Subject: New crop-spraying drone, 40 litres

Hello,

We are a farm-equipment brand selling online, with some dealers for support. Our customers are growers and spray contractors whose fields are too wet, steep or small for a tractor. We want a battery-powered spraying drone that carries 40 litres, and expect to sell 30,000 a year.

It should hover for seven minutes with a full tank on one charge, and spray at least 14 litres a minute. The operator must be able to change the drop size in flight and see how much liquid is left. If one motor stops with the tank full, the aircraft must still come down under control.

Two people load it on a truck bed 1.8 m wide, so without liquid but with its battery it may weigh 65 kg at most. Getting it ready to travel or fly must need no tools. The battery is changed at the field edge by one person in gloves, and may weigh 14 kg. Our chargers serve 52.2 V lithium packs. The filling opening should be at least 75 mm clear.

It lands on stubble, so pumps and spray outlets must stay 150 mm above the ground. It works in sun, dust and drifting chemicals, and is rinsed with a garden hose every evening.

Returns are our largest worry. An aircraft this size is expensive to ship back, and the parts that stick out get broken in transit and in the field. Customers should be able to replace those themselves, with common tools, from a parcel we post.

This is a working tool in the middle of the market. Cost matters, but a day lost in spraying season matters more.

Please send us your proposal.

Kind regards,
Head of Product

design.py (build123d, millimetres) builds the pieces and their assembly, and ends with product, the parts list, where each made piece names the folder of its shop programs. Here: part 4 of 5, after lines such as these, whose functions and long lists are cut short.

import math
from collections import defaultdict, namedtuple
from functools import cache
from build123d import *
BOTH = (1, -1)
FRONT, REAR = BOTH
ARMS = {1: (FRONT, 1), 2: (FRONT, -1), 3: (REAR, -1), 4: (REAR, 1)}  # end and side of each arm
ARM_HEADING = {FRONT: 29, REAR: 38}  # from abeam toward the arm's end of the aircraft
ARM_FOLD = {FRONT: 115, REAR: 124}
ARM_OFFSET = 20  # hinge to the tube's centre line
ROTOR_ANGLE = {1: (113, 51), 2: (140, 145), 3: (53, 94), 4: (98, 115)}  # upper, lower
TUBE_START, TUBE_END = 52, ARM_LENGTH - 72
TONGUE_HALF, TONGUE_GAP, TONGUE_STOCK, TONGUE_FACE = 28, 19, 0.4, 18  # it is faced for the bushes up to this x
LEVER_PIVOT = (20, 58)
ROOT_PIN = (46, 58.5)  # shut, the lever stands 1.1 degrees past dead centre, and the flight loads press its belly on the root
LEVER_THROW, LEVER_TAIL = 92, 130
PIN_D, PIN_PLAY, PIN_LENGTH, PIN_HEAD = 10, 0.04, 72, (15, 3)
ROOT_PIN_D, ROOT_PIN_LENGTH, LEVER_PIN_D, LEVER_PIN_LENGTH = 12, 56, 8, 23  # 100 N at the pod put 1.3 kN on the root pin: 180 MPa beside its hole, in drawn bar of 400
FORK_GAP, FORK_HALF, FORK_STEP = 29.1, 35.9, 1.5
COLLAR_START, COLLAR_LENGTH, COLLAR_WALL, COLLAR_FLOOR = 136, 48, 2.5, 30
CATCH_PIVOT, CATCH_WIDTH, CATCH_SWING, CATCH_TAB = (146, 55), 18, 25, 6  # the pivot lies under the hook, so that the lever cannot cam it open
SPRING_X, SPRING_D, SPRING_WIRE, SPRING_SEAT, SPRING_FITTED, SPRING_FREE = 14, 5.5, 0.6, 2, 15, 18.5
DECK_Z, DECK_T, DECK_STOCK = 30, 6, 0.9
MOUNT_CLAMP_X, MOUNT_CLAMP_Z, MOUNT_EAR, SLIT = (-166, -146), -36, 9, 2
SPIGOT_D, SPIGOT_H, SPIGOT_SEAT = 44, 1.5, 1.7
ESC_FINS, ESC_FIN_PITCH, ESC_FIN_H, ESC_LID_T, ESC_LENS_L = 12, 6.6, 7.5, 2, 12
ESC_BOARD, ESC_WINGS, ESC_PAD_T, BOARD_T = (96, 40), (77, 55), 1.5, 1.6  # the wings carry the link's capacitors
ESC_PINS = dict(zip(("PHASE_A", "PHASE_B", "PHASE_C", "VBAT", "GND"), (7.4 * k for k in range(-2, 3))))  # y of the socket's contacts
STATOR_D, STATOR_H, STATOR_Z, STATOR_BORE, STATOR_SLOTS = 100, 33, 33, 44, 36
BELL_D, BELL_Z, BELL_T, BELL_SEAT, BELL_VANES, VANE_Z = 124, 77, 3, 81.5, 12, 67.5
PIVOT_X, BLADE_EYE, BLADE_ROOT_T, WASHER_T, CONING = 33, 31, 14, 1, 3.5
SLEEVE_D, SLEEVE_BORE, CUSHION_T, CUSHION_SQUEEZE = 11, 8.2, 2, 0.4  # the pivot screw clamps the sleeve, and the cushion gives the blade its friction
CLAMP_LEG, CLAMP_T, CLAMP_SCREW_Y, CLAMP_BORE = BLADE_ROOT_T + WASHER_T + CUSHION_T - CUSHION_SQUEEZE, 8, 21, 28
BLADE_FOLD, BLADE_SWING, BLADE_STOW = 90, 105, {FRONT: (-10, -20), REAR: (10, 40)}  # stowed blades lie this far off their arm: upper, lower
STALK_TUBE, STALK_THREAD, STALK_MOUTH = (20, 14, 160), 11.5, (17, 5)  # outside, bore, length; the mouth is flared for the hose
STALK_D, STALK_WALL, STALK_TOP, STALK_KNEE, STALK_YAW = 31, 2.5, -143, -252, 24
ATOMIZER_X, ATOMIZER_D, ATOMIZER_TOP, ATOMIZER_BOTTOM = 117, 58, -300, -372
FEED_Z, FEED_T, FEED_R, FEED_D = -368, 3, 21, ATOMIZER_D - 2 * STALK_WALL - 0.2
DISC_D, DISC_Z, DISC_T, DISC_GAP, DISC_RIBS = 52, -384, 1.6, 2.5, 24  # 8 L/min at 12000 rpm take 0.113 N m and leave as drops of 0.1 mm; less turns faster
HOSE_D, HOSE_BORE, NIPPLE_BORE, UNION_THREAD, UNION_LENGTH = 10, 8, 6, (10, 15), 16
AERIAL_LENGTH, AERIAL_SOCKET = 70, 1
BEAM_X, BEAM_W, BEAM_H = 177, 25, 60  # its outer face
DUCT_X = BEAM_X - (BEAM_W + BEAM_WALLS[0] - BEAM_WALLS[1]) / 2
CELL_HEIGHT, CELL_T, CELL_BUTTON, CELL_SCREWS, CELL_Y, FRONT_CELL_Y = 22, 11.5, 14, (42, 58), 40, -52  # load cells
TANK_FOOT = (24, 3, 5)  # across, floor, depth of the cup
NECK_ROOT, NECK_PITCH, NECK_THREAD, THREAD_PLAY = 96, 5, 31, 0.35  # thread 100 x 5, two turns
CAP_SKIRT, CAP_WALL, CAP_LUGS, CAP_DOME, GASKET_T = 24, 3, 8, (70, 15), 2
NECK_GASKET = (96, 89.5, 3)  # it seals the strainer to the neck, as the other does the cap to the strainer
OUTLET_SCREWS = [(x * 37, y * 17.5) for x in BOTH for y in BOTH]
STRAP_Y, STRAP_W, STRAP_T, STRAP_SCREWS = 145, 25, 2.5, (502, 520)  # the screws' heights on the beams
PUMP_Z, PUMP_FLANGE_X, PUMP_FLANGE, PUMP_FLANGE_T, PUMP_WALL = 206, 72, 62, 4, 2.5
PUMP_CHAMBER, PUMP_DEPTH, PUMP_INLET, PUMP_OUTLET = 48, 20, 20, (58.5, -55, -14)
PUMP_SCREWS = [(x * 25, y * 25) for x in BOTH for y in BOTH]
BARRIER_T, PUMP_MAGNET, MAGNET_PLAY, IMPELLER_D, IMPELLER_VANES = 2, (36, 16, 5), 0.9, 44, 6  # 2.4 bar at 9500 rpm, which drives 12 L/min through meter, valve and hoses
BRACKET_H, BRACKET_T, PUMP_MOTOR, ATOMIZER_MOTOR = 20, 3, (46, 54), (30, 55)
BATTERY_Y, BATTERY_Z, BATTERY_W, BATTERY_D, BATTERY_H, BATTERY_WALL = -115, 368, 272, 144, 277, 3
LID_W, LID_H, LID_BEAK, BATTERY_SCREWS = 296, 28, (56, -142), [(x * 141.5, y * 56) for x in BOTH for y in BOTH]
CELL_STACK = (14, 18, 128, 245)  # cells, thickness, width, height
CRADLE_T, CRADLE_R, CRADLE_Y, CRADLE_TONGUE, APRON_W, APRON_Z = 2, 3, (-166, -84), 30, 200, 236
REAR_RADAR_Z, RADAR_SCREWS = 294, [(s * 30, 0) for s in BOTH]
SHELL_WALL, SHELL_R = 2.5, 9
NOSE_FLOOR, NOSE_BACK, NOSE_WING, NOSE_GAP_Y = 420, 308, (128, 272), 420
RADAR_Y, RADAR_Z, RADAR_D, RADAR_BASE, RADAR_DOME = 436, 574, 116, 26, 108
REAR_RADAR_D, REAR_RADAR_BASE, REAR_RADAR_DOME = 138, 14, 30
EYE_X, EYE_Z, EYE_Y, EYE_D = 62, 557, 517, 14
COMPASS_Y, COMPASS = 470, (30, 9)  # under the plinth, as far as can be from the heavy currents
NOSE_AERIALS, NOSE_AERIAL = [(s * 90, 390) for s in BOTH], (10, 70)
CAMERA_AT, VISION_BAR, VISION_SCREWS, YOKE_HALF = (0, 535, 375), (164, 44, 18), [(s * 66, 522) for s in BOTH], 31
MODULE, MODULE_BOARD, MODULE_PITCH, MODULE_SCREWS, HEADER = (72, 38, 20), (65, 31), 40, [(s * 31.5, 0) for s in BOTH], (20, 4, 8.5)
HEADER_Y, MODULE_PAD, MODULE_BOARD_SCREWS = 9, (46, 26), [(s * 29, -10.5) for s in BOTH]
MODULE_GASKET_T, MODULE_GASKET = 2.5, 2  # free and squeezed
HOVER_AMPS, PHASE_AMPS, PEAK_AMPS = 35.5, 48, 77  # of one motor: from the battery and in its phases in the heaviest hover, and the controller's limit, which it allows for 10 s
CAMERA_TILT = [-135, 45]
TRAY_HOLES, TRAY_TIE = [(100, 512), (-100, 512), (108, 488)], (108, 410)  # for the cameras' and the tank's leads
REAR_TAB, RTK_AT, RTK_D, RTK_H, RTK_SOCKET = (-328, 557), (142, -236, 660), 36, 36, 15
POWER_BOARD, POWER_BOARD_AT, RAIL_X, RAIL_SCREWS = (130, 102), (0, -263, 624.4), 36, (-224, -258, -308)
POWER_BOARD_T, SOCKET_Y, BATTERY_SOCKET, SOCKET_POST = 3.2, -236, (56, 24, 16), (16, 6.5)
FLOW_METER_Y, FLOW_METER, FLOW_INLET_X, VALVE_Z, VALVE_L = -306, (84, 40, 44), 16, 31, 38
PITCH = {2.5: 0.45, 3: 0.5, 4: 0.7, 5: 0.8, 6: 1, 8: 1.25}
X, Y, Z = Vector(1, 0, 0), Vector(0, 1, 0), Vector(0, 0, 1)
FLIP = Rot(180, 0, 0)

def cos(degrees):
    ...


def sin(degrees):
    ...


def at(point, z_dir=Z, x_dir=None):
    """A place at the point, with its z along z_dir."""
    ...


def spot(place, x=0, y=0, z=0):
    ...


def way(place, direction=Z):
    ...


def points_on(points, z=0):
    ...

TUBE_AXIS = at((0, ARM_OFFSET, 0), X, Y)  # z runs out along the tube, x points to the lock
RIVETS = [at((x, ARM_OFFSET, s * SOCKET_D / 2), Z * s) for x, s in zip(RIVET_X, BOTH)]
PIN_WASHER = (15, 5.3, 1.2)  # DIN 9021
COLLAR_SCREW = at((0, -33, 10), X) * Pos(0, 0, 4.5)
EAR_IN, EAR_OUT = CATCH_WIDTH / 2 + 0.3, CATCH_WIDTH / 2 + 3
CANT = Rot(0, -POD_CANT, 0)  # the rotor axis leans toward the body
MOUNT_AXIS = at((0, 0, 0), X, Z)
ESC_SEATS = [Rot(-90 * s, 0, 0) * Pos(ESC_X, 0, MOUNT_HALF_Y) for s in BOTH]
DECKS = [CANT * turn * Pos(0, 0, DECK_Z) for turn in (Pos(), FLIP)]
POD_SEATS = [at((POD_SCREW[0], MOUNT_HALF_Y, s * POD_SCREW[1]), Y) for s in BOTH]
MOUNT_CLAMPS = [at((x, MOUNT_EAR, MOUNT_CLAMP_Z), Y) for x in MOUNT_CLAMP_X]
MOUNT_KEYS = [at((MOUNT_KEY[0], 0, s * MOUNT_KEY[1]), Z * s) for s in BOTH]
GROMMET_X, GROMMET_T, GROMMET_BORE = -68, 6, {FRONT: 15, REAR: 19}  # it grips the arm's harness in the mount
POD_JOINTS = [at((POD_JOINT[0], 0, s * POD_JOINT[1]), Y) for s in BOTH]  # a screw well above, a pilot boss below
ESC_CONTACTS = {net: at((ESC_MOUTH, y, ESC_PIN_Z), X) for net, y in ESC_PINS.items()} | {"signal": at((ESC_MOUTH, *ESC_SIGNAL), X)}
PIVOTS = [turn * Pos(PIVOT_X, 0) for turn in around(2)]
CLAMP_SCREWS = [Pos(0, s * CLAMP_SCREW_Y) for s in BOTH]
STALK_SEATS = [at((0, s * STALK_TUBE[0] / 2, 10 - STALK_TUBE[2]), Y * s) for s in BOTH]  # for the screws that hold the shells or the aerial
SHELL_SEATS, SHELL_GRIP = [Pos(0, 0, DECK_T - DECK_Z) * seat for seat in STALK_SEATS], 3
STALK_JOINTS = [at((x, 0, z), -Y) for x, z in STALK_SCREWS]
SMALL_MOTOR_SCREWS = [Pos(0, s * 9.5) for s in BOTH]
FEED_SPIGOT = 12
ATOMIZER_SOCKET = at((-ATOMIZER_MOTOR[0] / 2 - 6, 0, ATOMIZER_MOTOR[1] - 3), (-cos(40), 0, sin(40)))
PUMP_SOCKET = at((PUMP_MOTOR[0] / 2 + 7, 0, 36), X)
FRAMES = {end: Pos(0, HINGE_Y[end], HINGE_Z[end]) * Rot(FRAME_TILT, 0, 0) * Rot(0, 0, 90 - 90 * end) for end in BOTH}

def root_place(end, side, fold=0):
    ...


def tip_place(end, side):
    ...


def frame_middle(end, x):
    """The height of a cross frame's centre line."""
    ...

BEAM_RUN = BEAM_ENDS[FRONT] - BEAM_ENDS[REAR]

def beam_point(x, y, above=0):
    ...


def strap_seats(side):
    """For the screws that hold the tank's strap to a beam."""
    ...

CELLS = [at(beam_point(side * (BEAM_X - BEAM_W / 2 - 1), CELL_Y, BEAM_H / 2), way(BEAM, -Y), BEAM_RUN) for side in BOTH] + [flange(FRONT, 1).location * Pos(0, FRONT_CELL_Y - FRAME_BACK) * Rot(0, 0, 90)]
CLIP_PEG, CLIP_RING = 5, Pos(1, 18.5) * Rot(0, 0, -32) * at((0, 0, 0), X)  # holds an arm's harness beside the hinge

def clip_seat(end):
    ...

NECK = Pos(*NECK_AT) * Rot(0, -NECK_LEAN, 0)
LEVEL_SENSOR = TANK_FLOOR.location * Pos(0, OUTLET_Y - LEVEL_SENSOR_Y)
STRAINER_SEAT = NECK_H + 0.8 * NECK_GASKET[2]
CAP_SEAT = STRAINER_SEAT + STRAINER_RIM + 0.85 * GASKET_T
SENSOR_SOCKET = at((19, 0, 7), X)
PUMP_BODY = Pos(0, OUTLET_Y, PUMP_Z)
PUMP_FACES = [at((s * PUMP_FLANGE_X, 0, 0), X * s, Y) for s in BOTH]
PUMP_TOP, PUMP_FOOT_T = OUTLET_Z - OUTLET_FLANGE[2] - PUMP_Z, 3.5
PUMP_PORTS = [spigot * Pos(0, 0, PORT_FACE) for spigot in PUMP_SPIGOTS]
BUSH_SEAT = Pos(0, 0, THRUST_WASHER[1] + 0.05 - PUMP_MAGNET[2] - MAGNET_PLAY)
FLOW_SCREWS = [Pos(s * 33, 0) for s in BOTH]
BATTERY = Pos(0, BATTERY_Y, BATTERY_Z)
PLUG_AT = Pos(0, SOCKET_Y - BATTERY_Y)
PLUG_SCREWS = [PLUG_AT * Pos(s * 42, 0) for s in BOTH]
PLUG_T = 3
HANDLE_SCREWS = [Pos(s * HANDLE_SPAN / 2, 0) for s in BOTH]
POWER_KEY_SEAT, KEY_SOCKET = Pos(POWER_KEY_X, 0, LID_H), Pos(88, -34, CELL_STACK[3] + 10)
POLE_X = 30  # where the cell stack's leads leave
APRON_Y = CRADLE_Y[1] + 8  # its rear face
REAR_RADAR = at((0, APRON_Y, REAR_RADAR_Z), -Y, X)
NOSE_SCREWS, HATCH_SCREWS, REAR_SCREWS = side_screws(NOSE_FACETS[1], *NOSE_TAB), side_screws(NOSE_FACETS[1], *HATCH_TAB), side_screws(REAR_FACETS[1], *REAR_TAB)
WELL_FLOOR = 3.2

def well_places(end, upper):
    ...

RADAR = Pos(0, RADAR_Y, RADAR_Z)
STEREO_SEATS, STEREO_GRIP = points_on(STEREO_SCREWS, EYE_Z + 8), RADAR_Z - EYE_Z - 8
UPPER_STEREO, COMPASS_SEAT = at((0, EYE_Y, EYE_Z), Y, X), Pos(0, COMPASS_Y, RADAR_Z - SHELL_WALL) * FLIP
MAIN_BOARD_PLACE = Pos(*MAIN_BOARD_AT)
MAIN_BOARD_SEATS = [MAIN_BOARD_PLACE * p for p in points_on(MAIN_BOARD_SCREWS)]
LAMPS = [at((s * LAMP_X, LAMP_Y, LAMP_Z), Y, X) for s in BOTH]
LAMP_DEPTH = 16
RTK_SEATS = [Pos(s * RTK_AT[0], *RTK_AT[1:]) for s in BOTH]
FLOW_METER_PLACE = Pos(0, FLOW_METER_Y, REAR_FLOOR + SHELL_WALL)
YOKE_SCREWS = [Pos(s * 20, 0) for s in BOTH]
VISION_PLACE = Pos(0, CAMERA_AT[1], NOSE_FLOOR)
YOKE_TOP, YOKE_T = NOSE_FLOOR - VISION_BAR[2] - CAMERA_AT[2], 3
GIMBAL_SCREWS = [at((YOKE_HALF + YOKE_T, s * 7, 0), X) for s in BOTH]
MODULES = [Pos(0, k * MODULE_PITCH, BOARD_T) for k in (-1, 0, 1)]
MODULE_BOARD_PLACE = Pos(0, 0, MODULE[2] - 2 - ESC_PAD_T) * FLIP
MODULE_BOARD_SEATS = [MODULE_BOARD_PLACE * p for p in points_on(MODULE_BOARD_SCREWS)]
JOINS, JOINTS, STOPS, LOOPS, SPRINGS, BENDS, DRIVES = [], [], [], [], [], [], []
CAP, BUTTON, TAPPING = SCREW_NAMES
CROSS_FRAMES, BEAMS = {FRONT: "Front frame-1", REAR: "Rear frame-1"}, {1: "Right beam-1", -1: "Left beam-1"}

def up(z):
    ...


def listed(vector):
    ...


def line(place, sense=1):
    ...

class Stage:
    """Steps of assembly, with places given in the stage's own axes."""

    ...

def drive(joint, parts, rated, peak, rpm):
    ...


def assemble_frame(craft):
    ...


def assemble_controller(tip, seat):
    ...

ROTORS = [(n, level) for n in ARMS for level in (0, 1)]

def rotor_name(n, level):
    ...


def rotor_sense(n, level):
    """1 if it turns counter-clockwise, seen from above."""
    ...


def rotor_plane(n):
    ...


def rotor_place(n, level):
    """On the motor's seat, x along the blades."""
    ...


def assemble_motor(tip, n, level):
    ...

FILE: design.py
def stowed(n):
    """The joint values at which an arm's catch is pressed and its blades lie together along it."""
    values, inward = {f"catch {n}": CATCH_SWING}, way(rotor_plane(n).inverse() * tip_place(*ARMS[n]), -X)
    for level in (0, 1):
        turn = math.degrees(math.atan2(inward.Y, inward.X)) - 90 - ROTOR_ANGLE[n][level] + ARMS[n][1] * BLADE_STOW[ARMS[n][0]][level]
        name = rotor_name(n, level)
        values |= {name: round(rotor_sense(n, level) * turn % 360), f"{name} blade a": BLADE_FOLD, f"{name} blade b": -BLADE_FOLD}
    return values


def link_fold(end):
    """How far the turnbuckle swings on the lever while the arm folds."""
    pivot = Vector(*LEVER_PIVOT)
    link = pivot + X * LEVER_THROW - Vector(*ROOT_PIN)
    span = (spot(Rot(0, 0, -ARM_FOLD[end]), *ROOT_PIN) - pivot).length
    return round(math.degrees(math.acos((LEVER_THROW**2 + link.length**2 - span**2) / (2 * LEVER_THROW * link.length))) + link.get_angle(X), 2)


def folded(end):
    return {f"link {n}": link_fold(end) for n in ARMS if ARMS[n][0] == end}


def assemble_lock(arm, n, first):
    """Lever, turnbuckle and arm make a four-bar. Lifting the lever takes it back over dead centre; only then can the arm fold."""
    lever_pin, root_pin = Vector(*LEVER_PIVOT) + X * LEVER_THROW, Vector(*ROOT_PIN)
    along = (lever_pin - root_pin).normalized()
    lever = arm.within(Pos(), "frame").hinge(f"lever {n}", Pos(*LEVER_PIVOT))
    link = arm.within(Pos(), lever).hinge(f"link {n}", Pos(lever_pin), range=[0, link_fold(ARMS[n][0])], after=first, holds_by=[f"Safety catch-{n}", f"Lock lever-{n}"])
    LOOPS.append({"between": [link, arm.body], **line(arm.place * Pos(root_pin))})
    arm.put("Root pin", at(root_pin, Z, along), Z * 70, link)
    stud = arm.aside(at(root_pin, along, Y), link)
    stud.put("Turnbuckle", up((lever_pin - root_pin).length / 2))
    stud.put("Jam nut", up(ROOT_PIN_D / 2 - PIN_PLAY / 2), Z * -20)
    arm.within(at(root_pin, along, Y)).fit(f"stud {n}", stud, Z * 20)
    handle = arm.aside()
    handle.put("Lock lever", Pos(*LEVER_PIVOT), body=lever)
    handle.put("Lever pin", at(lever_pin, Z, along), Z * 30, link)
    arm.fit(f"handle {n}", handle, [along * 8.6, Y * 40])


def assemble_catch(arm, n, tube):
    seat, catch = TUBE_AXIS * up(COLLAR_START), arm.hinge(f"catch {n}", Pos(*CATCH_PIVOT), -1, range=[0, CATCH_SWING])
    spring = at((CATCH_PIVOT[0] + SPRING_X, ARM_OFFSET + COLLAR_FLOOR - SPRING_SEAT, 0), Y)
    collar = arm.put("Catch collar", seat, Z * TUBE_END, clamp=tube)
    arm.screws(CAP, 4, 16, [seat * COLLAR_SCREW], nut=-9)
    coil = arm.put("Catch spring", spring)
    hook = arm.put("Safety catch", Pos(*CATCH_PIVOT), [X * 14, Y * 30], catch)
    arm.put("Catch pin", Pos(*CATCH_PIVOT, -EAR_OUT), Z * 30, press=collar)
    SPRINGS.append({"copy": coil, "from": [arm.body, listed(spot(arm.place * spring))], "to": [catch, listed(spot(arm.place * spring, z=SPRING_FITTED))]})
    STOPS.extend({"joint": catch, "at": angle, "between": [hook, collar]} for angle in (0, CATCH_SWING))


def assemble_arm(craft, n):
    end, side = ARMS[n]
    first = {joint: value for m in ARMS for joint, value in stowed(m).items()} | (folded(FRONT) if end == REAR else {})  # all blades are stowed and the front arms fold first; only an arm's own catch need be pressed
    name = craft.hinge(f"arm {n}", root_place(end, side), -1, range=[0, ARM_FOLD[end]], after=first, holds_by=[f"Safety catch-{n}", f"Lock lever-{n}"])
    arm = craft.aside(root_place(end, side), name)
    root = arm.put("Arm root")
    arm.put("Hinge bush", [turn * up(TONGUE_HALF) for turn in (Pos(), FLIP)], Z * 15, press=root)
    tube = arm.put(f"Arm tube {n}", out=X * 100, glue=root)
    arm.put("Blind rivet", RIVETS, Z * 20, stake=tube)
    assemble_lock(arm, n, first)
    assemble_catch(arm, n, tube)
    tip = Stage(tip_place(end, side), name, arm.steps)
    head = tip.aside()
    mount = head.put("Motor mount", clamp=tube)
    head.put(f"Grommet {GROMMET_BORE[end]}", MOUNT_AXIS * up(GROMMET_X), Z * -120, press=mount)
    tip.fit(f"mount {n}", head, X * 120)
    tip.screws(BUTTON, 5, 10, MOUNT_KEYS)
    tip.screws(CAP, 5, 25, MOUNT_CLAMPS, nut=-2 * MOUNT_EAR)
    stalk = Stage(stalk_place(n) * up(DECK_T - DECK_Z), name, arm.steps)
    post = stalk.aside()
    post.put("Stalk tube")
    post.put("Stalk nut", up(SPIGOT_SEAT - DECK_T) * FLIP, Z * -20)  # it locks the tube, and draws it square inside the hollow shaft
    stalk.fit(f"stalk {n}", post, Z * -30)
    for level, seat in enumerate(ESC_SEATS):
        assemble_controller(tip, seat)
        assemble_motor(tip, n, level)
    if end == FRONT:
        stalk.put("Aerial", up(-STALK_TUBE[2]), Z * -170)
        stalk.screws(BUTTON, 4, 6, STALK_SEATS)
    halves = [CANT, CANT * FLIP]
    tip.put("Pod cover", halves, Y * 100)
    tip.screws(CAP, 4, 10, [half * seat for half in halves for seat in POD_SEATS], 2.5)
    tip.screws(TAPPING, 2.9, 9.5, [half * POD_JOINTS[0] for half in halves], 2.5)
    craft.fit(f"boom {n}", arm, X * 120)
    pins = [root_place(end, side) * Pos(*point) * Rot(90 - 90 * end * side, 0, 0) * up(FORK_HALF) for point in ((0, 0), LEVER_PIVOT)]
    craft.put("Hinge pin", pins, Z * 85)
    craft.put("Pin washer", [pin * FLIP * up(PIN_LENGTH) for pin in pins], Z * 10)
    craft.screws(BUTTON, 5, 10, [pin * FLIP for pin in pins], PIN_LENGTH + PIN_WASHER[2])
    STOPS.extend([{"joint": name, "at": 0, "between": [root, CROSS_FRAMES[end]]}, {"joint": name, "at": ARM_FOLD[end], "between": [root, f"Arm holder-{n}"]}])
    STOPS.extend([{"joint": f"link {n}", "at": 0, "between": [f"Lock lever-{n}", root]}, {"joint": f"link {n}", "at": link_fold(end), "between": [root, f"Arm holder-{n}"]}])
    BENDS.append([f"Arm holder-{n}", root])

def assemble_propeller(craft, n, level):
    name = rotor_name(n, level)
    hub, out = craft.within(rotor_place(n, level) * up(BELL_SEAT), name), Z * 150
    for pivot, letter in zip(PIVOTS, "ab"):
        place = pivot * up(WASHER_T + BLADE_ROOT_T / 2) * Rot(180 * level, 0, 0)  # the lower motor hangs upside down, its blades do not
        hub.put("Blade sleeve", pivot, out)
        hub.put("Blade washer", pivot, out)
        blade = hub.put("Blade CCW" if rotor_sense(n, level) > 0 else "Blade CW", place, out * (1 - 2 * level), f"{name} blade {letter}")
        cushion = hub.put("Blade cushion", pivot * up(WASHER_T + BLADE_ROOT_T - CUSHION_SQUEEZE / 2), out)
        hub.hinge(f"{name} blade {letter}", place, range=sorted(rotor_sense(n, level) * a for a in (-BLADE_FOLD, BLADE_SWING)), holds_by=[cushion, blade])
    hub.put("Blade clamp", out=out)
    hub.screws(BUTTON, 5, 35, CLAMP_SCREWS, CLAMP_LEG + CLAMP_T)
    hub.screws(BUTTON, 8, 35, PIVOTS, CLAMP_LEG + CLAMP_T)


def stalk_place(n):
    return at(spot(rotor_plane(n)), way(rotor_plane(n)), (-ARMS[n][1] * sin(STALK_YAW), cos(STALK_YAW), 0))


def assemble_atomizer(craft, n):
    stalk = craft.within(stalk_place(n), f"arm {n}")
    head = stalk.aside(Pos(ATOMIZER_X, 0, FEED_Z))
    disc = head.hinge(f"disc {n}")
    plate = head.put("Feed plate")
    head.put("Hose clamp", Pos(-FEED_R, 0), Z * 30, clamp=plate)
    motor = head.unit("Atomizer motor", "Atomizer spindle", disc, up(FEED_T))
    head.screws(BUTTON, 3, 8, [p * FLIP for p in SMALL_MOTOR_SCREWS])
    head.put("Feed funnel", out=Z * -30, glue=plate)
    layers = head.aside(up(DISC_Z - FEED_Z), disc)
    layers.put("Disc cover", up(DISC_T + DISC_GAP), Z * 20, weld=layers.put("Spray disc"))
    head.fit(f"disc {n} layers", layers, Z * -30)
    head.within(up(DISC_Z - FEED_Z), disc).nuts(4, [FLIP])
    stalk.put("Stalk back", out=Y * 40)
    stalk.fit(f"atomizer {n}", head, Y * -60)
    stalk.put("Stalk shell", out=Y * -40)
    stalk.screws(TAPPING, 2.9, 9.5, STALK_JOINTS, 3)
    stalk.screws(BUTTON, 4, 6, SHELL_SEATS, SHELL_GRIP)
    drive(disc, motor, 0.125, 0.2, 16000)


def assemble_module(stack, place, kind):
    module = stack.aside(place * up(MODULE_GASKET))
    stack.put("Module socket", place * Pos(0, HEADER_Y), solder="Distribution board-1")
    case = module.put("Module case")
    module.put("Module pad", MODULE_BOARD_PLACE * FLIP, Z * -30, glue=case)
    board = module.put(f"{kind} board", MODULE_BOARD_PLACE)
    module.put("Module header", MODULE_BOARD_PLACE * Pos(0, -HEADER_Y, BOARD_T), solder=board)
    module.screws(BUTTON, 3, 6, MODULE_BOARD_SEATS, BOARD_T)
    module.put("Module gasket", up(-MODULE_GASKET), Z * -30, glue=case)
    stack.fit(f"{kind.lower()} module", module, Z * 30)
    stack.screws(CAP, 3, 8, [place * p * FLIP for p in points_on(MODULE_SCREWS)], BOARD_T)


def assemble_nose(craft):
    tray, stack = craft.aside(), craft.aside(MAIN_BOARD_PLACE)
    stack.put("Distribution board")
    for place, kind in zip(MODULES, ("Spray", "Avionics", "Radio")):
        assemble_module(stack, place, kind)
    tray.put("Duct grommet", points_on(TRAY_HOLES, NOSE_FLOOR + SHELL_WALL), press=tray.put("Nose tray"))
    tray.put("Nose aerial", points_on(NOSE_AERIALS, NOSE_FLOOR), Z * -30)
    tray.put("Antenna nut", points_on(NOSE_AERIALS, NOSE_FLOOR + SHELL_WALL), Z * 20)
    tray.put("Lower stereo pair", VISION_PLACE, Z * -30)
    tray.screws(BUTTON, 4, 8, points_on(VISION_SCREWS, NOSE_FLOOR), SHELL_WALL)
    gimbal = tray.within(Pos(*CAMERA_AT))
    tilt = gimbal.hinge("camera", at((0, 0, 0), X), range=CAMERA_TILT)
    gimbal.put("Camera yoke", out=Z * -30)
    gimbal.screws(BUTTON, 3, 8, [up(YOKE_TOP) * p * FLIP for p in YOKE_SCREWS], YOKE_T)
    camera = gimbal.put("Camera", out=[X * 4, Z * -50], body=tilt)
    motor = gimbal.unit("Gimbal stator", "Gimbal rotor", tilt, out=Z * -50)
    gimbal.screws(BUTTON, 3, 8, GIMBAL_SCREWS)
    JOINS.append([motor[1], camera, "glue"])
    drive(tilt, motor, 0.03, 0.06, 20)
    tray.fit("board stack", stack, Z * 80)
    tray.screws(TAPPING, 2.9, 9.5, MAIN_BOARD_SEATS, BOARD_T)
    craft.fit("nose tray", tray, Z * -80)
    craft.screws(CAP, 4, 10, well_places(FRONT, -1), WELL_FLOOR)


def shut_nose(craft):
    cover, hatch = craft.aside(), craft.aside()
    shell = cover.put("Nose cover")
    cover.put("Upper stereo pair", UPPER_STEREO, [Z * -16, Y * 100])
    cover.screws(BUTTON, 3, 16, STEREO_SEATS, STEREO_GRIP)
    cover.put("Compass", COMPASS_SEAT, glue=shell)
    radar = cover.put("Front radar", RADAR)
    cover.put("Front dome", RADAR * up(RADAR_BASE), Z * 110, glue=radar)
    cover.screws(BUTTON, 4, 8, [RADAR * p * FLIP for p in points_on(RADAR_SCREWS)], SHELL_WALL)
    craft.fit("nose cover", cover, Z * 120)
    craft.screws(CAP, 4, 10, well_places(FRONT, 1), WELL_FLOOR)
    hatch.put("Twin lamp", LAMPS, glue=hatch.put("Nose hatch"))
    craft.fit("nose hatch", hatch, Y * 60)
    craft.screws(TAPPING, 2.9, 9.5, NOSE_SCREWS + HATCH_SCREWS)


VALVES = [FLOW_METER_PLACE * at((s * FLOW_METER[0] / 2, 0, VALVE_Z), X * s, Z) for s in BOTH]


def assemble_tail(craft):
    tray, cover, power, meter = (craft.aside() for _ in range(4))
    craft.put("Board rail", [Pos(s * RAIL_X, 0) for s in BOTH])
    power.put("Battery socket", Pos(0, SOCKET_Y, POWER_BOARD_AT[2] + POWER_BOARD_T), solder=power.put("Power board", Pos(*POWER_BOARD_AT)))
    craft.fit("power board", power, Z * 40)
    for y, screw in zip(RAIL_SCREWS, ((CAP, 3, 16), (CAP, 3, 20), (TAPPING, 2.9, 9.5))):
        craft.screws(*screw, [Pos(s * RAIL_X, y, POWER_BOARD_AT[2]) for s in BOTH], POWER_BOARD_T)
    tray.put("Rear tray")
    meter.put("Flow meter", FLOW_METER_PLACE)
    meter.put("Solenoid valve", VALVES, Z * 20)
    tray.fit("meter and valves", meter, Z * 60)
    tray.screws(BUTTON, 4, 8, [FLOW_METER_PLACE * p * FLIP for p in FLOW_SCREWS], SHELL_WALL)
    craft.fit("rear tray", tray, Z * -90)
    craft.screws(CAP, 4, 10, well_places(REAR, -1), WELL_FLOOR)
    cover.put("Rear cover")
    cover.put("RTK antenna", RTK_SEATS)
    cover.put("Antenna nut", [seat * FLIP * up(SHELL_WALL) for seat in RTK_SEATS], Z * 20)
    craft.fit("rear cover", cover, Z * 130)
    craft.screws(CAP, 4, 10, well_places(REAR, 1), WELL_FLOOR)
    craft.screws(TAPPING, 2.9, 9.5, REAR_SCREWS)


def assemble_pump(pumps, face, name):
    side, gap = pumps.within(face), PUMP_MAGNET[2] + MAGNET_PLAY
    side.hinge(name, sense=-round(way(face).X))  # both throw toward their outlets
    wet, dry = side.aside(up(-gap) * FLIP, name), side.aside(up(BARRIER_T))
    follower = wet.put("Pump magnet", up(-PUMP_MAGNET[2]))
    impeller = wet.put("Impeller", overmould=follower)
    wet.put("Impeller bush", BUSH_SEAT, Z * -20, overmould=impeller)  # it stands in the mould together with the magnet
    side.fit(f"{name} impeller", wet, Z * -40)
    side.put("Thrust washer", out=Z * 20)
    side.put("Pump O-ring", up(-0.78))
    side.put("Pump barrier")
    dry.put("Pump bracket")
    motor = dry.unit("Pump motor", "Pump spindle", name, up(BRACKET_H))
    dry.screws(BUTTON, 3, 8, [up(BRACKET_H) * p * FLIP for p in SMALL_MOTOR_SCREWS], BRACKET_T)
    carrier = dry.put("Magnet carrier", up(gap), Z * -30, name, glue=motor[1])
    dry.put("Pump magnet", up(gap - PUMP_MAGNET[2]), Z * -20, name, glue=carrier, magnet=follower)
    side.fit(f"{name} motor", dry, Z * 30)
    side.screws(CAP, 3, 16, points_on(PUMP_SCREWS), BARRIER_T + BRACKET_T, -PUMP_FLANGE_T)
    drive(name, motor, 0.15, 0.2, 9500)


def assemble_tank(craft):
    tank, pumps = craft.aside(), craft.aside(PUMP_BODY)
    pumps.put("Pump body")
    assemble_pump(pumps, PUMP_FACES[0], PUMPS[0])
    pumps.put("Pump axle", at((0, 0, 0), X, Y), Z * -160)
    assemble_pump(pumps, PUMP_FACES[1], PUMPS[1])
    pumps.put("Hose union", PUMP_PORTS, Z * 30)
    pumps.put("Outlet O-ring", up(PUMP_TOP - 0.78))
    shell = tank.put("Tank")
    feet = tank.put("Tank foot", [cell * up(CELL_HEIGHT - TANK_FOOT[1]) for cell in CELLS], Z * -20, weld=shell)
    outlet = tank.put("Outlet flange", PUMP_BODY * up(PUMP_TOP), Z * -20, weld=shell)
    seats = [PUMP_BODY * p for p in points_on(OUTLET_SCREWS, PUMP_TOP)]
    tank.put("Threaded insert", seats, Z * -20, press=outlet)
    tank.fit("pumps", pumps, Z * -20)
    tank.screws(CAP, 4, 10, [seat * FLIP for seat in seats], PUMP_FOOT_T)
    tank.put("Level sensor", LEVEL_SENSOR, snap=shell)
    basket, filler = tank.aside(NECK * up(STRAINER_SEAT)), tank.aside(NECK * up(CAP_SEAT), "cap")
    strainer = basket.put("Strainer")
    basket.put("Neck gasket", up(-0.9 * NECK_GASKET[2]), Z * -90, press=strainer)
    tank.fit("strainer", basket, Z * 100)
    cap = filler.put("Tank cap")
    gasket = filler.put("Cap gasket", up(-GASKET_T), Z * -30, press=cap)
    filler.put("Vent valve", up(CAP_DOME[1] - CAP_WALL), Z * -40, snap=cap)
    tank.fit("filler", filler, Z * 25)
    tank.steps[-1] |= {"lead": NECK_PITCH, "at": listed(spot(NECK))}
    tank.hinge("cap", NECK, type="screw", pitch=NECK_PITCH, range=[0, 1080], comes_out=True, holds_by=[gasket, strainer])
    STOPS.append({"joint": "cap", "at": 0, "between": [gasket, strainer]})
    craft.fit("tank", tank, Z * 520)
    JOINS.extend([foot, f"Load cell-{k}", "rests"] for k, foot in enumerate(feet, 1))
    for side, name in zip(BOTH, ("Right strap", "Left strap")):
        craft.put(name, Pos(0, STRAP_Y) * Rot(0, 0, 90 - 90 * side), [X * 45, Z * 230])
        craft.screws(BUTTON, 4, 8, strap_seats(side), STRAP_T)
    JOINS.append(["Left strap-1", "Right strap-1", "snap"])


def assemble_battery(craft):
    battery = craft.aside(BATTERY)
    lid = battery.aside(up(BATTERY_H))
    top = lid.put("Battery lid")
    lid.put("Power key", POWER_KEY_SEAT, Z * 20, glue=top)
    lid.put("Battery handle", up(LID_H))
    lid.screws(TAPPING, 3.5, 13, [up(LID_H) * p * FLIP for p in HANDLE_SCREWS], SHELL_WALL)
    lid.put("Battery plug", PLUG_AT, Z * -30, glue=top)
    lid.screws(TAPPING, 3.5, 13, [p * FLIP for p in PLUG_SCREWS])
    case = battery.put("Battery case")
    battery.put("Cell stack", up(BATTERY_WALL), Z * 290, glue=case)
    battery.fit("battery lid", lid, Z * 40)
    battery.screws(TAPPING, 3.5, 13, points_on(BATTERY_SCREWS, BATTERY_H), 3)
    craft.fit("battery", battery, Z * 400)
    JOINS.extend([[top, case, "glue"], [case, "Battery latch-1", "snap"]])  # a bead of silicone seals the lid and the plug


PUMPS = ("right pump", "left pump")


def assemble():
    craft = Stage()
    assemble_frame(craft)
    for n in ARMS:
        assemble_arm(craft, n)
    assemble_nose(craft)
    assemble_tail(craft)
    shut_nose(craft)
    for n, level in ROTORS:
        assemble_propeller(craft, n, level)
    for n in (3, 4):
        assemble_atomizer(craft, n)
    assemble_tank(craft)
    assemble_battery(craft)
    return craft.steps


def show():
    rotors, sprayers = [rotor_name(*rotor) for rotor in ROTORS], [*PUMPS, "disc 3", "disc 4"]
    parked = {joint: value + 1440 * (joint in rotors) for n in ARMS for joint, value in stowed(n).items()}
    return [{"move": {"camera": -60} | dict.fromkeys(rotors, 360), "seconds": 1.2}, {"move": dict.fromkeys(rotors, 1440) | dict.fromkeys(sprayers, 2160), "light": True, "seconds": 2.5, "steady": True},
            {"move": {"camera": 0} | {joint: parked[joint] for joint in rotors}, "seconds": 0.8}, {"move": {joint: value for joint, value in parked.items() if joint not in rotors}, "seconds": 0.8},
            *({"move": folded(end), "seconds": 1.2} for end in BOTH)]


# ---------------------------------------------------------------- Wiring

CAN, FLIGHT_CAN = ("CANH", "CANL"), ("FCANH", "FCANL")  # one bus for the accessories, one for controllers, compass and radio; at 500 kbit/s they bear the arms' stubs
TRUNKS = {1: (*CAN, "PWM7", "PWM8", "VALVE4", "DISC4"), 2: (*FLIGHT_CAN, "PWM5", "PWM6", "VALVE3", "DISC3")}
TANK_LINES = ("VPUMP1", "GND", "PUMP1", "VPUMP2", "GND", "PUMP2", "V_LEVEL", "GND", "LEVEL")


def bridge(k):
    return "EXC", "GND", f"CELL{k}P", f"CELL{k}N"


def bus(rail):
    return rail, "GND", *CAN


def throttles(n):
    """Each controller of an arm has the bus and a pulse line of its own."""
    return tuple(net for k in (2 * n - 1, 2 * n) for net in (*FLIGHT_CAN, f"PWM{k}", "GND"))


NOSE_SOCKETS = {  # on the distribution board: what is plugged in, x, y, nets; each V_ net has a fuse of its own
    "arm 1": ("J11", 64, 31, throttles(1)), "arm 2": ("J12", -64, 31, throttles(2)), "trunk 1": ("J13", 47, -25, (*TRUNKS[1], "GND")), "trunk 2": ("J29", -47, -25, (*TRUNKS[2], "GND")),
    "cell 1": ("J14", 47, -43, bridge(1)), "cell 2": ("J15", -47, -43, bridge(2)), "cell 3": ("J16", -47, -53, bridge(3)), "tank": ("J17", 62, 43, TANK_LINES),
    "lamp 1": ("J18", 68, 63, ("V_LAMP1", "LAMPS")), "lamp 2": ("J19", -68, 63, ("V_LAMP2", "LAMPS")), "radar": ("J20", -47, -34, bus("V_RADAR")), "upper stereo": ("J21", -47, 42, bus("V_UPPER")),
    "lower stereo": ("J22", 66, 55, bus("V_LOWER")), "gimbal": ("J23", 52, 55, bus("V_GIMBAL")), "camera": ("J24", -66, 48, ("V_CAMERA", "GND", "USB_P", "USB_N")), "compass": ("J30", -47, 51, ("V_COMPASS", "GND", *FLIGHT_CAN)),
    "aerial 1": ("J25", 48, 31, ("AERIAL1",)), "aerial 2": ("J26", -48, 31, ("AERIAL2",)), "rtk 1": ("J27", 55, -62, ("RTK1",)), "rtk 2": ("J28", -55, -62, ("RTK2",)),
    "rod 1": ("J34", 70, -63, ("AERIAL3",)), "rod 2": ("J35", -70, -63, ("AERIAL4",))}
TAIL_SOCKETS = {  # on the power board
    "arm 4": ("J11", 20, -45, throttles(4)), "arm 3": ("J12", -20, -45, throttles(3)), "trunk 1": ("J13", 22, -4, TRUNKS[1]), "trunk 2": ("J18", -22, -4, TRUNKS[2]),
    "disc 4": ("J19", 19, -36, ("VDISC4", "GND", "DISC4")), "disc 3": ("J20", -19, -36, ("VDISC3", "GND", "DISC3")), "flow meter": ("J14", 0, -46, bus("V_METER")),
    "valve 4": ("J15", 33, -28, ("V_VALVE4", "VALVE4")), "valve 3": ("J16", -33, -28, ("V_VALVE3", "VALVE3")), "radar": ("J17", -28, -13, bus("V_RADAR"))}
NOSE_BOARD, TAIL_BOARD = "Distribution board-1", "Power board-1"
SOCKETS = {NOSE_BOARD: NOSE_SOCKETS, TAIL_BOARD: TAIL_SOCKETS}
COLOURS = {"GND": "black", "VB": "red", "VP": "red", "VD": "red", "V_": "orange", "CANH": "white", "CANL": "blue", "FCANH": "white", "FCANL": "blue", "PWM": "green", "": "yellow"}  # by how a net's name begins
STUDS = {NOSE_BOARD: [(66, -33), (66, -51)], TAIL_BOARD: [(57, 6), (57, 22)]}  # plus, minus, on the right
BOARD_TOPS, STUD_H, SMA_H = {NOSE_BOARD: MAIN_BOARD_PLACE * up(BOARD_T), TAIL_BOARD: Pos(*POWER_BOARD_AT) * up(POWER_BOARD_T)}, 10.1, 8.1
HOSE, COAX, FINE_COAX = {"kind": "black PU hose 10x8", "d": HOSE_D, "finish": "black rubber"}, {"kind": "coax RG178", "d": 1.8}, {"kind": "coax 0.81", "d": 0.8}
PAIRS_D = (3, 3.6)  # with two and with three pairs, in FEP


def colour(net):
    return next(name for start, name in COLOURS.items() if net.startswith(start))


class Harness:
    """Points and directions are given in the axes of place; side mirrors them in x."""

    def __init__(self, name, after, place=Pos(), side=1):
        self.name, self.place, self.side = name, place, side
        self.data = {"name": name, "after": after, "ends": {}, "holds": {}, "runs": [], "wires": [], "cables": []}

    def point(self, x, y, z):
        return listed(spot(self.place, self.side * x, y, z))

    def direction(self, x, y, z):
        return listed(way(self.place, (self.side * x, y, z)).normalized())

    def plug(self, key, board, ref, **words):
        self.data["ends"][key] = {"board": board, "ref": SOCKETS.get(board, {}).get(ref, (ref,))[0], "keyed": "numbered sleeve", **words}

    def coax_plug(self, key, socket, **words):
        _, x, y, _ = NOSE_SOCKETS[socket]
        self.end(key, NOSE_BOARD, spot(BOARD_TOPS[NOSE_BOARD], abs(x), y, SMA_H), Z, "SMA", keyed="numbered sleeve", **words)

    def end(self, key, copy, point, out, by="lead", **words):
        self.data["ends"][key] = {"on": copy, "by": by, "at": self.point(*point), "out": self.direction(*out), **words}

    def hold(self, key, point, along, **words):
        self.data["holds"][key] = {"at": self.point(*point), "along": self.direction(*along), **words}

    def run(self, first, length, last, *points, cover=None):
        self.data["runs"].append({"via": [first, length, *(p if isinstance(p, list) else self.point(*p) for p in points), last]} | ({"cover": cover} if cover else {}))

    def wire(self, net, first, last, size, amps):
        self.data["wires"].append([net, first, last, f"{size} {colour(net)}", amps])

    def cable(self, kind, first, last):
        self.data["cables"].append(kind | {"from": first, "to": last})

    def pairs(self, nets, first, last, start=1, amps=0.05, kind="cable"):
        """A screened cable of twisted pairs, from the pins start onward; the screen is earthed at its first end."""
        cores = [[net, str(start + k), str(1 + k), colour(net), amps if net.startswith(("V", "GND")) else 0.05] for k, net in enumerate(nets)]
        self.cable({"kind": f"{len(nets) + len(nets) % 2}x0.08 screened twisted-pair {kind}", "d": PAIRS_D[len(nets) > 4], "cores": cores}, first, last)

    def unit_wires(self, board, socket, key, amps, pins=None, plug="board", **words):
        """Wires from a board's socket to the leads of a bought unit."""
        self.plug(plug, board, socket, **words)
        nets = SOCKETS[board][socket][3]
        for k, pin in enumerate(pins or range(1, len(nets) + 1), 1):
            heavy = colour(nets[pin - 1]) in ("black", "red", "orange") or len(nets) == 2
            self.wire(nets[pin - 1], f"{plug}.{pin}", f"{key}.{k}", "AWG22 PTFE" if heavy and amps > 1.5 else "AWG26 PTFE", amps if heavy else 0.05)


def controller_end(harness, key, n, level, contact, by, **words):
    """An end in a controller's socket; the harness has the axes of the arm's tip."""
    seat = ESC_SEATS[level] * up(ESC_LID_T)
    harness.end(key, f"Controller socket-{2 * n - 1 + level}", spot(seat, *contact), X, by, row=harness.direction(*way(seat, Y)), **words)


BULLETS = {"pitch": round(ESC_PINS["GND"] - ESC_PINS["VBAT"], 1), "amps": 80, "mm2": 6}  # gilt 4 mm plugs with solder cups


def phase_leads(n, level):
    k, tip = 2 * n - 1 + level, tip_place(*ARMS[n])
    leads = Harness(f"Phases {k}", f"@{rotor_name(n, level)} motor", tip)
    controller_end(leads, "controller", n, level, spot(ESC_CONTACTS["PHASE_B"]), "bullet", **BULLETS)
    leads.place = tip * DECKS[level]
    leads.end("motor", f"Stator-{k}", (-14, 38.5, STATOR_Z - 2.5), -Z, row=leads.direction(*X), pitch=5.6)
    leads.run("motor", (82, 90)[level], "controller", (-20, 41, -8))
    for pin, phase in enumerate("ABC", 1):
        leads.wire(f"PHASE_{phase}", f"controller.{pin}", f"motor.{pin}", "AWG10 silicone", PHASE_AMPS)
    return leads


def arm_harness(n):
    """It is laid in the boom and plugged into the controllers before the pod is shut, and into its board once the boom is on."""
    end, side = ARMS[n]
    board, step = (NOSE_BOARD, "@nose tray") if end == FRONT else (TAIL_BOARD, "@rear tray")
    arm = Harness(f"Arm {n}", f"Aerial-{n}" if end == FRONT else f"@{rotor_name(n, 1)} motor", root_place(end, side, ARM_HEADING[end]))
    arm.hold("fork", spot(clip_seat(end) * CLIP_RING), way(CLIP_RING), by=f"Cable clip {GROMMET_BORE[end]}-{2 - n % 2}", after=f"@boom {n}")
    if end == FRONT:
        arm.hold("cuff", spot(clip_seat(end) * CLIP_RING, z=-14), way(CLIP_RING))
    arm.place = root_place(end, side)
    arm.run("fork", 740, "tip", (10, 19, 0), (60, ARM_OFFSET, 0), (350, ARM_OFFSET, 0), cover="braid")
    arm.place, arm.side = Pos(), side
    if end == FRONT:
        arm.hold("body", (146, 448, 458), (0.7, -0.6, 0.4))
        arm.coax_plug("radio", f"aerial {n}", after=step)
        arm.run("board", 110, "body", (84, 478, 466))
        arm.run("radio", 148, "body", (70, 480, 482), (105, 466, 462))
        arm.run("body", 84, "cuff", cover="conduit 16")
        arm.run("cuff", 14, "fork")
    else:
        arm.hold("body", (158, -295, 572), (1, 0.45, 0.2))
        arm.end("valve", f"Solenoid valve-{1 + (side < 0)}", spot(VALVES[0], z=VALVE_L + FEED_SPIGOT), X, "fitting", after=step)
        arm.run("board", 190, "body", (38, -312, 651), (70, -320, 632), (110, -305, 598))
        arm.run("spray", 180, "body", (30, -303, 652), (70, -314, 636), (110, -303, 602), cover="sleeve")
        arm.run("valve", 69, "body")
        arm.run("body", 47, "fork", cover="braid")
    arm.place, arm.side = tip_place(end, side), 1
    arm.hold("tip", (GROMMET_X, 0, 0), X, by=f"Grommet {GROMMET_BORE[end]}-{2 - n % 2}")
    for level, s in enumerate(BOTH):
        outlet, controller, signal = f"outlet{level}", f"controller{level}", f"signal{level}"
        arm.plug(outlet, board, f"J{2 - side + level}", after=step)
        controller_end(arm, controller, n, level, (spot(ESC_CONTACTS["VBAT"]) + spot(ESC_CONTACTS["GND"])) / 2, "bullet", **BULLETS)
        controller_end(arm, signal, n, level, spot(ESC_CONTACTS["signal"]), "M5 3", keyed="numbered sleeve")
        arm.run(outlet, 57 if end == FRONT else 104, "body")
        arm.run("tip", 95, controller, (-28, s * 24, -s * 7))
        arm.run("tip", 95, signal, (-24, s * 20, -s * 14))
        arm.wire("VBAT", f"{outlet}.2", f"{controller}.1", "AWG10 silicone", HOVER_AMPS)
        arm.wire("GND", f"{outlet}.1", f"{controller}.2", "AWG10 silicone", HOVER_AMPS)
        arm.pairs(throttles(n)[4 * level:][:3], "board", signal, 1 + 4 * level)
    over = arm.point(-22, 0, 1)
    arm.place = stalk_place(n)
    if end == FRONT:
        arm.end("aerial", f"Aerial-{n}", (0, 0, DECK_T - DECK_Z + AERIAL_SOCKET), Z, "SMA")
        arm.run("tip", 80, "aerial")
        arm.cable(COAX, "radio", "aerial")
    else:
        arm.hold("knee", (32, 0, -274), (0.76, 0, -0.65))
        arm.end("feed", f"Feed plate-{n - 2}", (ATOMIZER_X - FEED_R, 0, FEED_Z + FEED_T + FEED_SPIGOT), Z, "fitting", after=f"@atomizer {n}")
        arm.end("disc", f"Atomizer motor-{n - 2}", spot(Pos(ATOMIZER_X, 0, FEED_Z + FEED_T) * ATOMIZER_SOCKET), way(ATOMIZER_SOCKET), "M8 3", after=f"@atomizer {n}", fitted_in_place=True)
        arm.run("tip", 335, "knee", over, (0, 0, -DECK_Z), (0, 0, STALK_KNEE + 30), cover="tape")
        arm.run("knee", 109, "feed")
        arm.run("knee", 50, "disc")
        arm.cable(HOSE, "valve", "feed")
        arm.unit_wires(board, f"disc {n}", "disc", 3.8, plug="spray", after=step)
    arm.plug("board", board, f"arm {n}", after=step)
    return arm


def trunk(side):
    """Power for a front arm, through the side beam, with an RTK aerial's lead and the signals for the tail. The studs are covered with silicone once they are tight"""
    k = 1 + (side < 0)
    loom = Harness(f"Trunk {k}", "@power board", side=side)
    loom.hold("rear", (114, -268, 622), (0.5, -0.4, -0.75))
    loom.hold("front", (120, 385, 460), (-0.7, 0.6, -0.35))
    duct = [spot(FRAMES[end], end * DUCT_X, y, frame_middle(end, BEAM_X)) for end, y in ((REAR, -10), (REAR, -40), (FRONT, -40), (FRONT, -10))]
    loom.run("rear", 746, "front", (140, -272, 590), *duct[:2], (duct[1] + duct[2]) / 2, *duct[2:], cover="braid")
    for pole, net in enumerate(("VBAT", "GND")):
        for key, board, lengths in (("rear", TAIL_BOARD, (54, 63)), ("front", NOSE_BOARD, (66, 52))):
            loom.end(f"{key}{pole}", board, spot(BOARD_TOPS[board], *STUDS[board][pole], STUD_H), X, "ring M5", row=listed(Z))
            loom.run(f"{key}{pole}", lengths[pole], key)
        loom.wire(net, f"rear{pole}.1", f"front{pole}.1", "10 mm2 silicone", 2 * HOVER_AMPS)
    loom.end("antenna", f"RTK antenna-{k}", spot(RTK_SEATS[0], z=-RTK_SOCKET), -Z, "SMA", exit=loom.direction(-1, -0.3, 0))
    loom.coax_plug("receiver", f"rtk {k}")
    loom.run("antenna", 110, "rear", (95, -244, 638), (88, -252, 650))
    loom.run("receiver", 112, "front", (70, 395, 484))
    loom.cable(COAX, "antenna", "receiver")
    loom.plug("tail", TAIL_BOARD, f"trunk {k}")
    loom.plug("board", NOSE_BOARD, f"trunk {k}")
    loom.run("tail", 120, "rear", (40, -267, 651), (90, -264, 648))
    loom.run("board", 105, "front", (62, 424, 464))
    loom.pairs(TRUNKS[k], "board", "tail", amps=0.5)
    return loom


def unit_leads():
    """Sensors, lamps and valves: board, socket, copy, step, amps, length, where and which way the lead leaves, and its way."""
    right_hole, left_hole = ([(*hole, NOSE_FLOOR + dz) for dz in (-10, 12)] for hole in TRAY_HOLES[:2])
    rows = [(NOSE_BOARD, "radar", "Front radar-1", "@nose cover", 1, 165, spot(RADAR), -Z, [(-20, 400, 510)]),
            (NOSE_BOARD, "upper stereo", "Upper stereo pair-1", "@nose cover", 0.2, 130, (-40, EYE_Y - 20, EYE_Z - 8), -Z, [(-15, 500, 500)]),
            (NOSE_BOARD, "compass", "Compass-1", "@nose cover", 0.03, 190, spot(COMPASS_SEAT, z=COMPASS[1]), -Z, [(-10, 455, 525), (-50, 515, 490)]),
            (NOSE_BOARD, "lower stereo", "Lower stereo pair-1", "@board stack", 0.2, 120, (VISION_BAR[0] / 2, CAMERA_AT[1] - 10, NOSE_FLOOR - 11), X, [*right_hole, (85, 500, 460)]),
            (NOSE_BOARD, "gimbal", "Gimbal stator-1", "@board stack", 0.3, 225, Vector(CAMERA_AT) + (YOKE_HALF - 3.5, -13, 0), -Y, [(70, 492, 385), *right_hole, (75, 502, 470)]),
            (NOSE_BOARD, "camera", "Camera-1", "@board stack", 0.3, 180, Vector(CAMERA_AT) - X * (YOKE_HALF + YOKE_T), -X, [(-80, 525, 380), *left_hole, (-82, 500, 460)]),
            (NOSE_BOARD, "cell 3", "Load cell-3", "@nose tray", 0.05, 130, spot(CELLS[2], 66, 0, 7), way(CELLS[2], X), [(-35, 392, 500)]),
            (TAIL_BOARD, "flow meter", "Flow meter-1", "@rear tray", 0.2, 85, spot(FLOW_METER_PLACE, 0, -14, FLOW_METER[2]), Z, [(0, -321, 630)]),
            (TAIL_BOARD, "radar", "Rear radar-1", "@rear tray", 0.9, 455, spot(REAR_RADAR, -REAR_RADAR_D / 2, 0, 7), -X,
             [(-50, -196, 362), (-20, -215, 470), (0, FLOW_METER_Y + 32, 520), (0, -280, 560), (-9, -321, 615), (-8, -318, 645), (-22, -288, 651)])]
    taped = {"Rear radar-1": ("Battery cradle-1", 130, (-68, -150, BATTERY_Z - CRADLE_T - 1.5), (0.4, -1, 0))}  # the long ones: on what, after which length, where, which way
    for k, s in enumerate(BOTH, 1):
        taped[f"Load cell-{k}"] = (BEAMS[s], 100, beam_point(s * 162, 200, BEAM_H / 2 + 1.5), BEAM_RUN)
        rows += [(NOSE_BOARD, f"lamp {k}", f"Twin lamp-{k}", "@nose hatch", 0.5, 125, spot(LAMPS[k - 1], z=-LAMP_DEPTH), -Y, [(s * 90, 505, 500)]),
                 (NOSE_BOARD, f"cell {k}", f"Load cell-{k}", "@nose tray", 0.05, 312, spot(CELLS[k - 1], 66, 0, 7), way(CELLS[k - 1], X), [beam_point(s * 160, 250, BEAM_H / 2 + 5), (s * 135, 320, 522), (s * 85, 380, 524), (s * 55, 408, 480)]),
                 (TAIL_BOARD, f"valve {5 - k}", f"Solenoid valve-{k}", "@rear tray", 0.5, 90, spot(VALVES[k - 1], 44, 0, VALVE_L / 2), Z, [(s * 48, -320, 620), (s * 36, -316, 643)])]
    for board, socket, copy, step, amps, length, point, out, points in rows:
        lead = Harness(copy.replace("-", " "), step)
        lead.end("unit", copy, point, out)
        nets = SOCKETS[board][socket][3]
        cover = "sleeve" if len(nets) == 2 else "twisted" if socket == "flow meter" else None
        if cover:
            lead.unit_wires(board, socket, "unit", amps)
        else:
            lead.plug("board", board, socket)
            lead.pairs(nets, "board", "unit", amps=amps, kind="robot cable" if socket == "camera" else "cable")
        if copy in taped:
            carrier, first, *place = taped[copy]
            lead.hold("tape", *place, by="tape", on=carrier)
            lead.run("unit", first, "tape")
        lead.run("tape" if copy in taped else "unit", length, "board", *points, cover=cover)
        yield lead


def rod_lead(side):
    k = 1 + (side < 0)
    lead = Harness(f"Nose aerial {k}", "@board stack", side=side)
    lead.end("aerial", f"Nose aerial-{k}", (*NOSE_AERIALS[0], NOSE_FLOOR + 10), Z)
    lead.plug("board", NOSE_BOARD, f"rod {k}", exit=lead.direction(*X))
    lead.run("aerial", 45, "board", (86, 378, 446))
    lead.cable(FINE_COAX, "board", "aerial")
    return lead


def tank_harness():
    """It is tied under the nose, follows the tank's front, and is unplugged to lift the tank out."""
    loom = Harness("Tank", "@board stack")
    loom.hold("tray", (*TRAY_TIE, NOSE_FLOOR - 3.6), -Y, tie="Nose tray-1")
    loom.hold("fork", (76, 140, 224), (-0.3, -1, 0))
    loom.run("board", 215, "tray", (80, 490, 482), *((*TRAY_HOLES[2], NOSE_FLOOR + dz) for dz in (14, -8)), cover="sleeve")
    loom.run("tray", 365, "fork", (100, 330, 404), (90, 272, 318), (82, 192, 252), cover="sleeve")
    for branch in ((100, "pump1"), (235, "pump2", (-60, 95, 205)), (55, "level")):
        loom.run("fork", *branch, cover="sleeve")
    for k, face in enumerate(PUMP_FACES, 1):
        loom.end(f"pump{k}", f"Pump motor-{k}", spot(PUMP_BODY * face * up(BARRIER_T + BRACKET_H) * PUMP_SOCKET), Y, "M8 3", after="@tank", keyed="by the length of its lead")
        loom.unit_wires(NOSE_BOARD, "tank", f"pump{k}", 2.9, range(3 * k - 2, 3 * k + 1))
    loom.end("level", "Level sensor-1", spot(LEVEL_SENSOR * SENSOR_SOCKET), X, "M5 3", after="@tank")
    loom.unit_wires(NOSE_BOARD, "tank", "level", 0.05, (7, 8, 9))
    return loom


def pump_hose(side):
    hose = Harness(f"Pump hose {1 + (side < 0)}", "@rear tray", side=side)
    hose.end("pump", f"Hose union-{1 + (side < 0)}", spot(PUMP_BODY, *PUMP_OUTLET), -Y, "fitting", after="@tank")
    hose.end("meter", "Flow meter-1", spot(FLOW_METER_PLACE, FLOW_INLET_X, 0, -FEED_SPIGOT - 4), -Z, "fitting")
    hose.hold("apron", (APRON_W / 2 - 4, APRON_Y - HOSE_D / 2 - 0.5, 320), Z, tie="Battery cradle-1")
    hose.run("pump", 163, "apron", (80, -90, 230))
    hose.run("apron", 365, "meter", (108, -120, 355), (90, -215, 370), (30, -296, 455))
    hose.cable(HOSE, "pump", "meter")
    return hose


def key_lead():
    lead = Harness("Power key", "Cell stack-1", BATTERY)
    lead.end("cells", "Cell stack-1", spot(KEY_SOCKET), Z, "JST GH 6", row=listed(Y))
    lead.end("key", "Power key-1", spot(up(BATTERY_H) * POWER_KEY_SEAT), -Z, row=listed(Y), pitch=1)
    lead.run("cells", 130, "key", (108, 30, BATTERY_H - 5), cover="sleeve")
    for pin, net in enumerate(("KEY", "COMMON", *(f"CHARGE{k}" for k in range(1, 5))), 1):
        lead.wire(net, f"cells.{pin}", f"key.{pin}", "AWG28 PTFE", 0.02)
    return lead


def battery_leads():
    top = BATTERY_WALL + CELL_STACK[3]
    for name, x, nets, size, amps in (("plus", POLE_X, ["VBAT"] * 3, "AWG6 silicone", 95), ("minus", -POLE_X, ["GND"] * 3, "AWG6 silicone", 95), ("data", 0, CAN, "AWG26 PTFE", 0.05)):
        lead = Harness(f"Battery {name}", "Cell stack-1", BATTERY)
        lead.end("cells", "Cell stack-1", (x, 27, top + 15), (0, -1, 0.3), row=[1, 0, 0])
        lead.end("plug", "Battery plug-1", spot(PLUG_AT, 0.7 * x, 4, BATTERY_H + PLUG_T + 5), Y, "solder", row=[1, 0, 0])
        lead.run("cells", 158, "plug", (x, -30, BATTERY_H - 6), (x, -72, BATTERY_H + 9))
        for pin, net in enumerate(nets, 1):
            lead.wire(net, f"cells.{pin}", f"plug.{pin}", size, amps)
        yield lead


# Rails. VBAT: 52.2 V from the cell stack through its fuse and switch, 284 A in the heaviest hover, capped at 550 A for 10 s; the power board gives it to the rear controllers (arms 3, 4) and, by the trunks and the
# distribution board, to the front ones (arms 1, 2); each controller drives its motor by the phase leads. VPUMP1, VPUMP2 (5 A fuses): the pumps, by the tank harness. VDISC3, VDISC4 (6.3 A fuses): the atomizers, by arms 3, 4.
# VFLIGHT: avionics, radio, compass, camera and gimbal, from a converter of their own and, should that fail, from the nose's +12V, each through a diode.
# +12V, 3.5 A from a converter on each of the two boards: spray module, front radar, stereo pairs, lamps and level sensor in the nose; rear radar, flow meter and valves in the tail, each lead behind its own fuse.
# The spray module reads load cells and level and switches pumps, discs, valves and lamps. The motors are stopped by radio; the key on the battery's lid works its switch.
def harnesses():
    looms = [*(phase_leads(*rotor) for rotor in ROTORS), *map(arm_harness, ARMS), *map(trunk, BOTH), *map(rod_lead, BOTH), *unit_leads(), tank_harness(), *map(pump_hose, BOTH), *battery_leads(), key_lead()]
    return [loom.data for loom in looms]


# ---------------------------------------------------------------- Pieces

BLACK_PAINT, BLACK, GREY, PALE, WHITE = "#1d1e20 paint", "#1f2022 plastic", "#a4abb4 plastic", "#d5d7dc plastic", "#e9ebee plastic"
ANODISED = "black anodised aluminium"

MADE = {  # by material and finish
    ("aluminium A380", BLACK_PAINT): ["Front frame", "Rear frame", "Arm root", "Motor mount", "Motor base", "Motor bell", "Controller case", "Module case", "Feed plate"],
    ("aluminium 6063-T6", ANODISED): ["Right beam", "Left beam", "Leg socket", "Catch collar", "Safety catch"],
    ("aluminium 6061-T6", BLACK_PAINT): ["Landing hoop", "Crossbar"],
    ("aluminium 6061-T6", ANODISED): ["Lock lever", "Blade clamp", "Stalk tube"],
    ("aluminium 5052-H32", ANODISED): ["Battery cradle"],
    ("stainless steel 304", "stainless steel"): ["Catch spring", "Blade sleeve"],
    ("stainless steel 303", "stainless steel"): ["Root pin", "Lever pin", "Turnbuckle"],
    ("stainless spring steel 301", "stainless steel"): ["Battery latch"],
    ("stainless steel 420", "stainless steel"): ["Motor shaft", "Hinge pin"],
    ("stainless steel 316", "stainless steel"): ["Pump axle"],
    ("PA6-GF30", PALE): ["Blade CCW", "Blade CW"],
    ("PA6-GF30", BLACK): ["Stalk shell", "Stalk back", "Feed funnel", "Tee clamp", "Tee back", "Pump bracket", "Magnet carrier", "Camera yoke", "Battery handle", "Battery guide", "Leg plug"],
    ("PA6-GF30 V0", BLACK): ["Controller lid", "Board rail"],
    ("TPU", BLACK): ["Arm holder"],
    ("PP-GF30", BLACK): ["Spray disc", "Disc cover", "Pump body", "Pump barrier", "Impeller"],
    ("PP", BLACK): ["Tank cap"],
    ("HDPE", WHITE): ["Tank", "Tank foot", "Outlet flange"],
    ("ASA", BLACK): ["Pod cover"],
    ("ASA", "#c3cbc8 plastic"): ["Rear dome"],
    ("ASA", GREY): ["Nose cover", "Nose tray", "Nose hatch", "Rear cover", "Rear tray", "Front dome"],
    ("PC-ABS V0", "#3a3d42 plastic"): ["Battery case"],
    ("PC-ABS V0", GREY): ["Battery lid"],
    ("PC", "clear"): ["Lamp lens"],
    ("FR4", "green plastic"): ["Controller board", "Power board", "Distribution board", "Avionics board", "Spray board", "Radio board"]}


def bought(name, material, finish, grams, **words):
    return {"bought": name, "material": material, "finish": finish, "grams": grams, **words}


def threads(places, d, start, end, pitch=None, male=False):
    return [{"male": male, "d": d, "pitch": pitch or PITCH[d], "from": listed(spot(p, z=start)), "to": listed(spot(p, z=end))} for p in places]
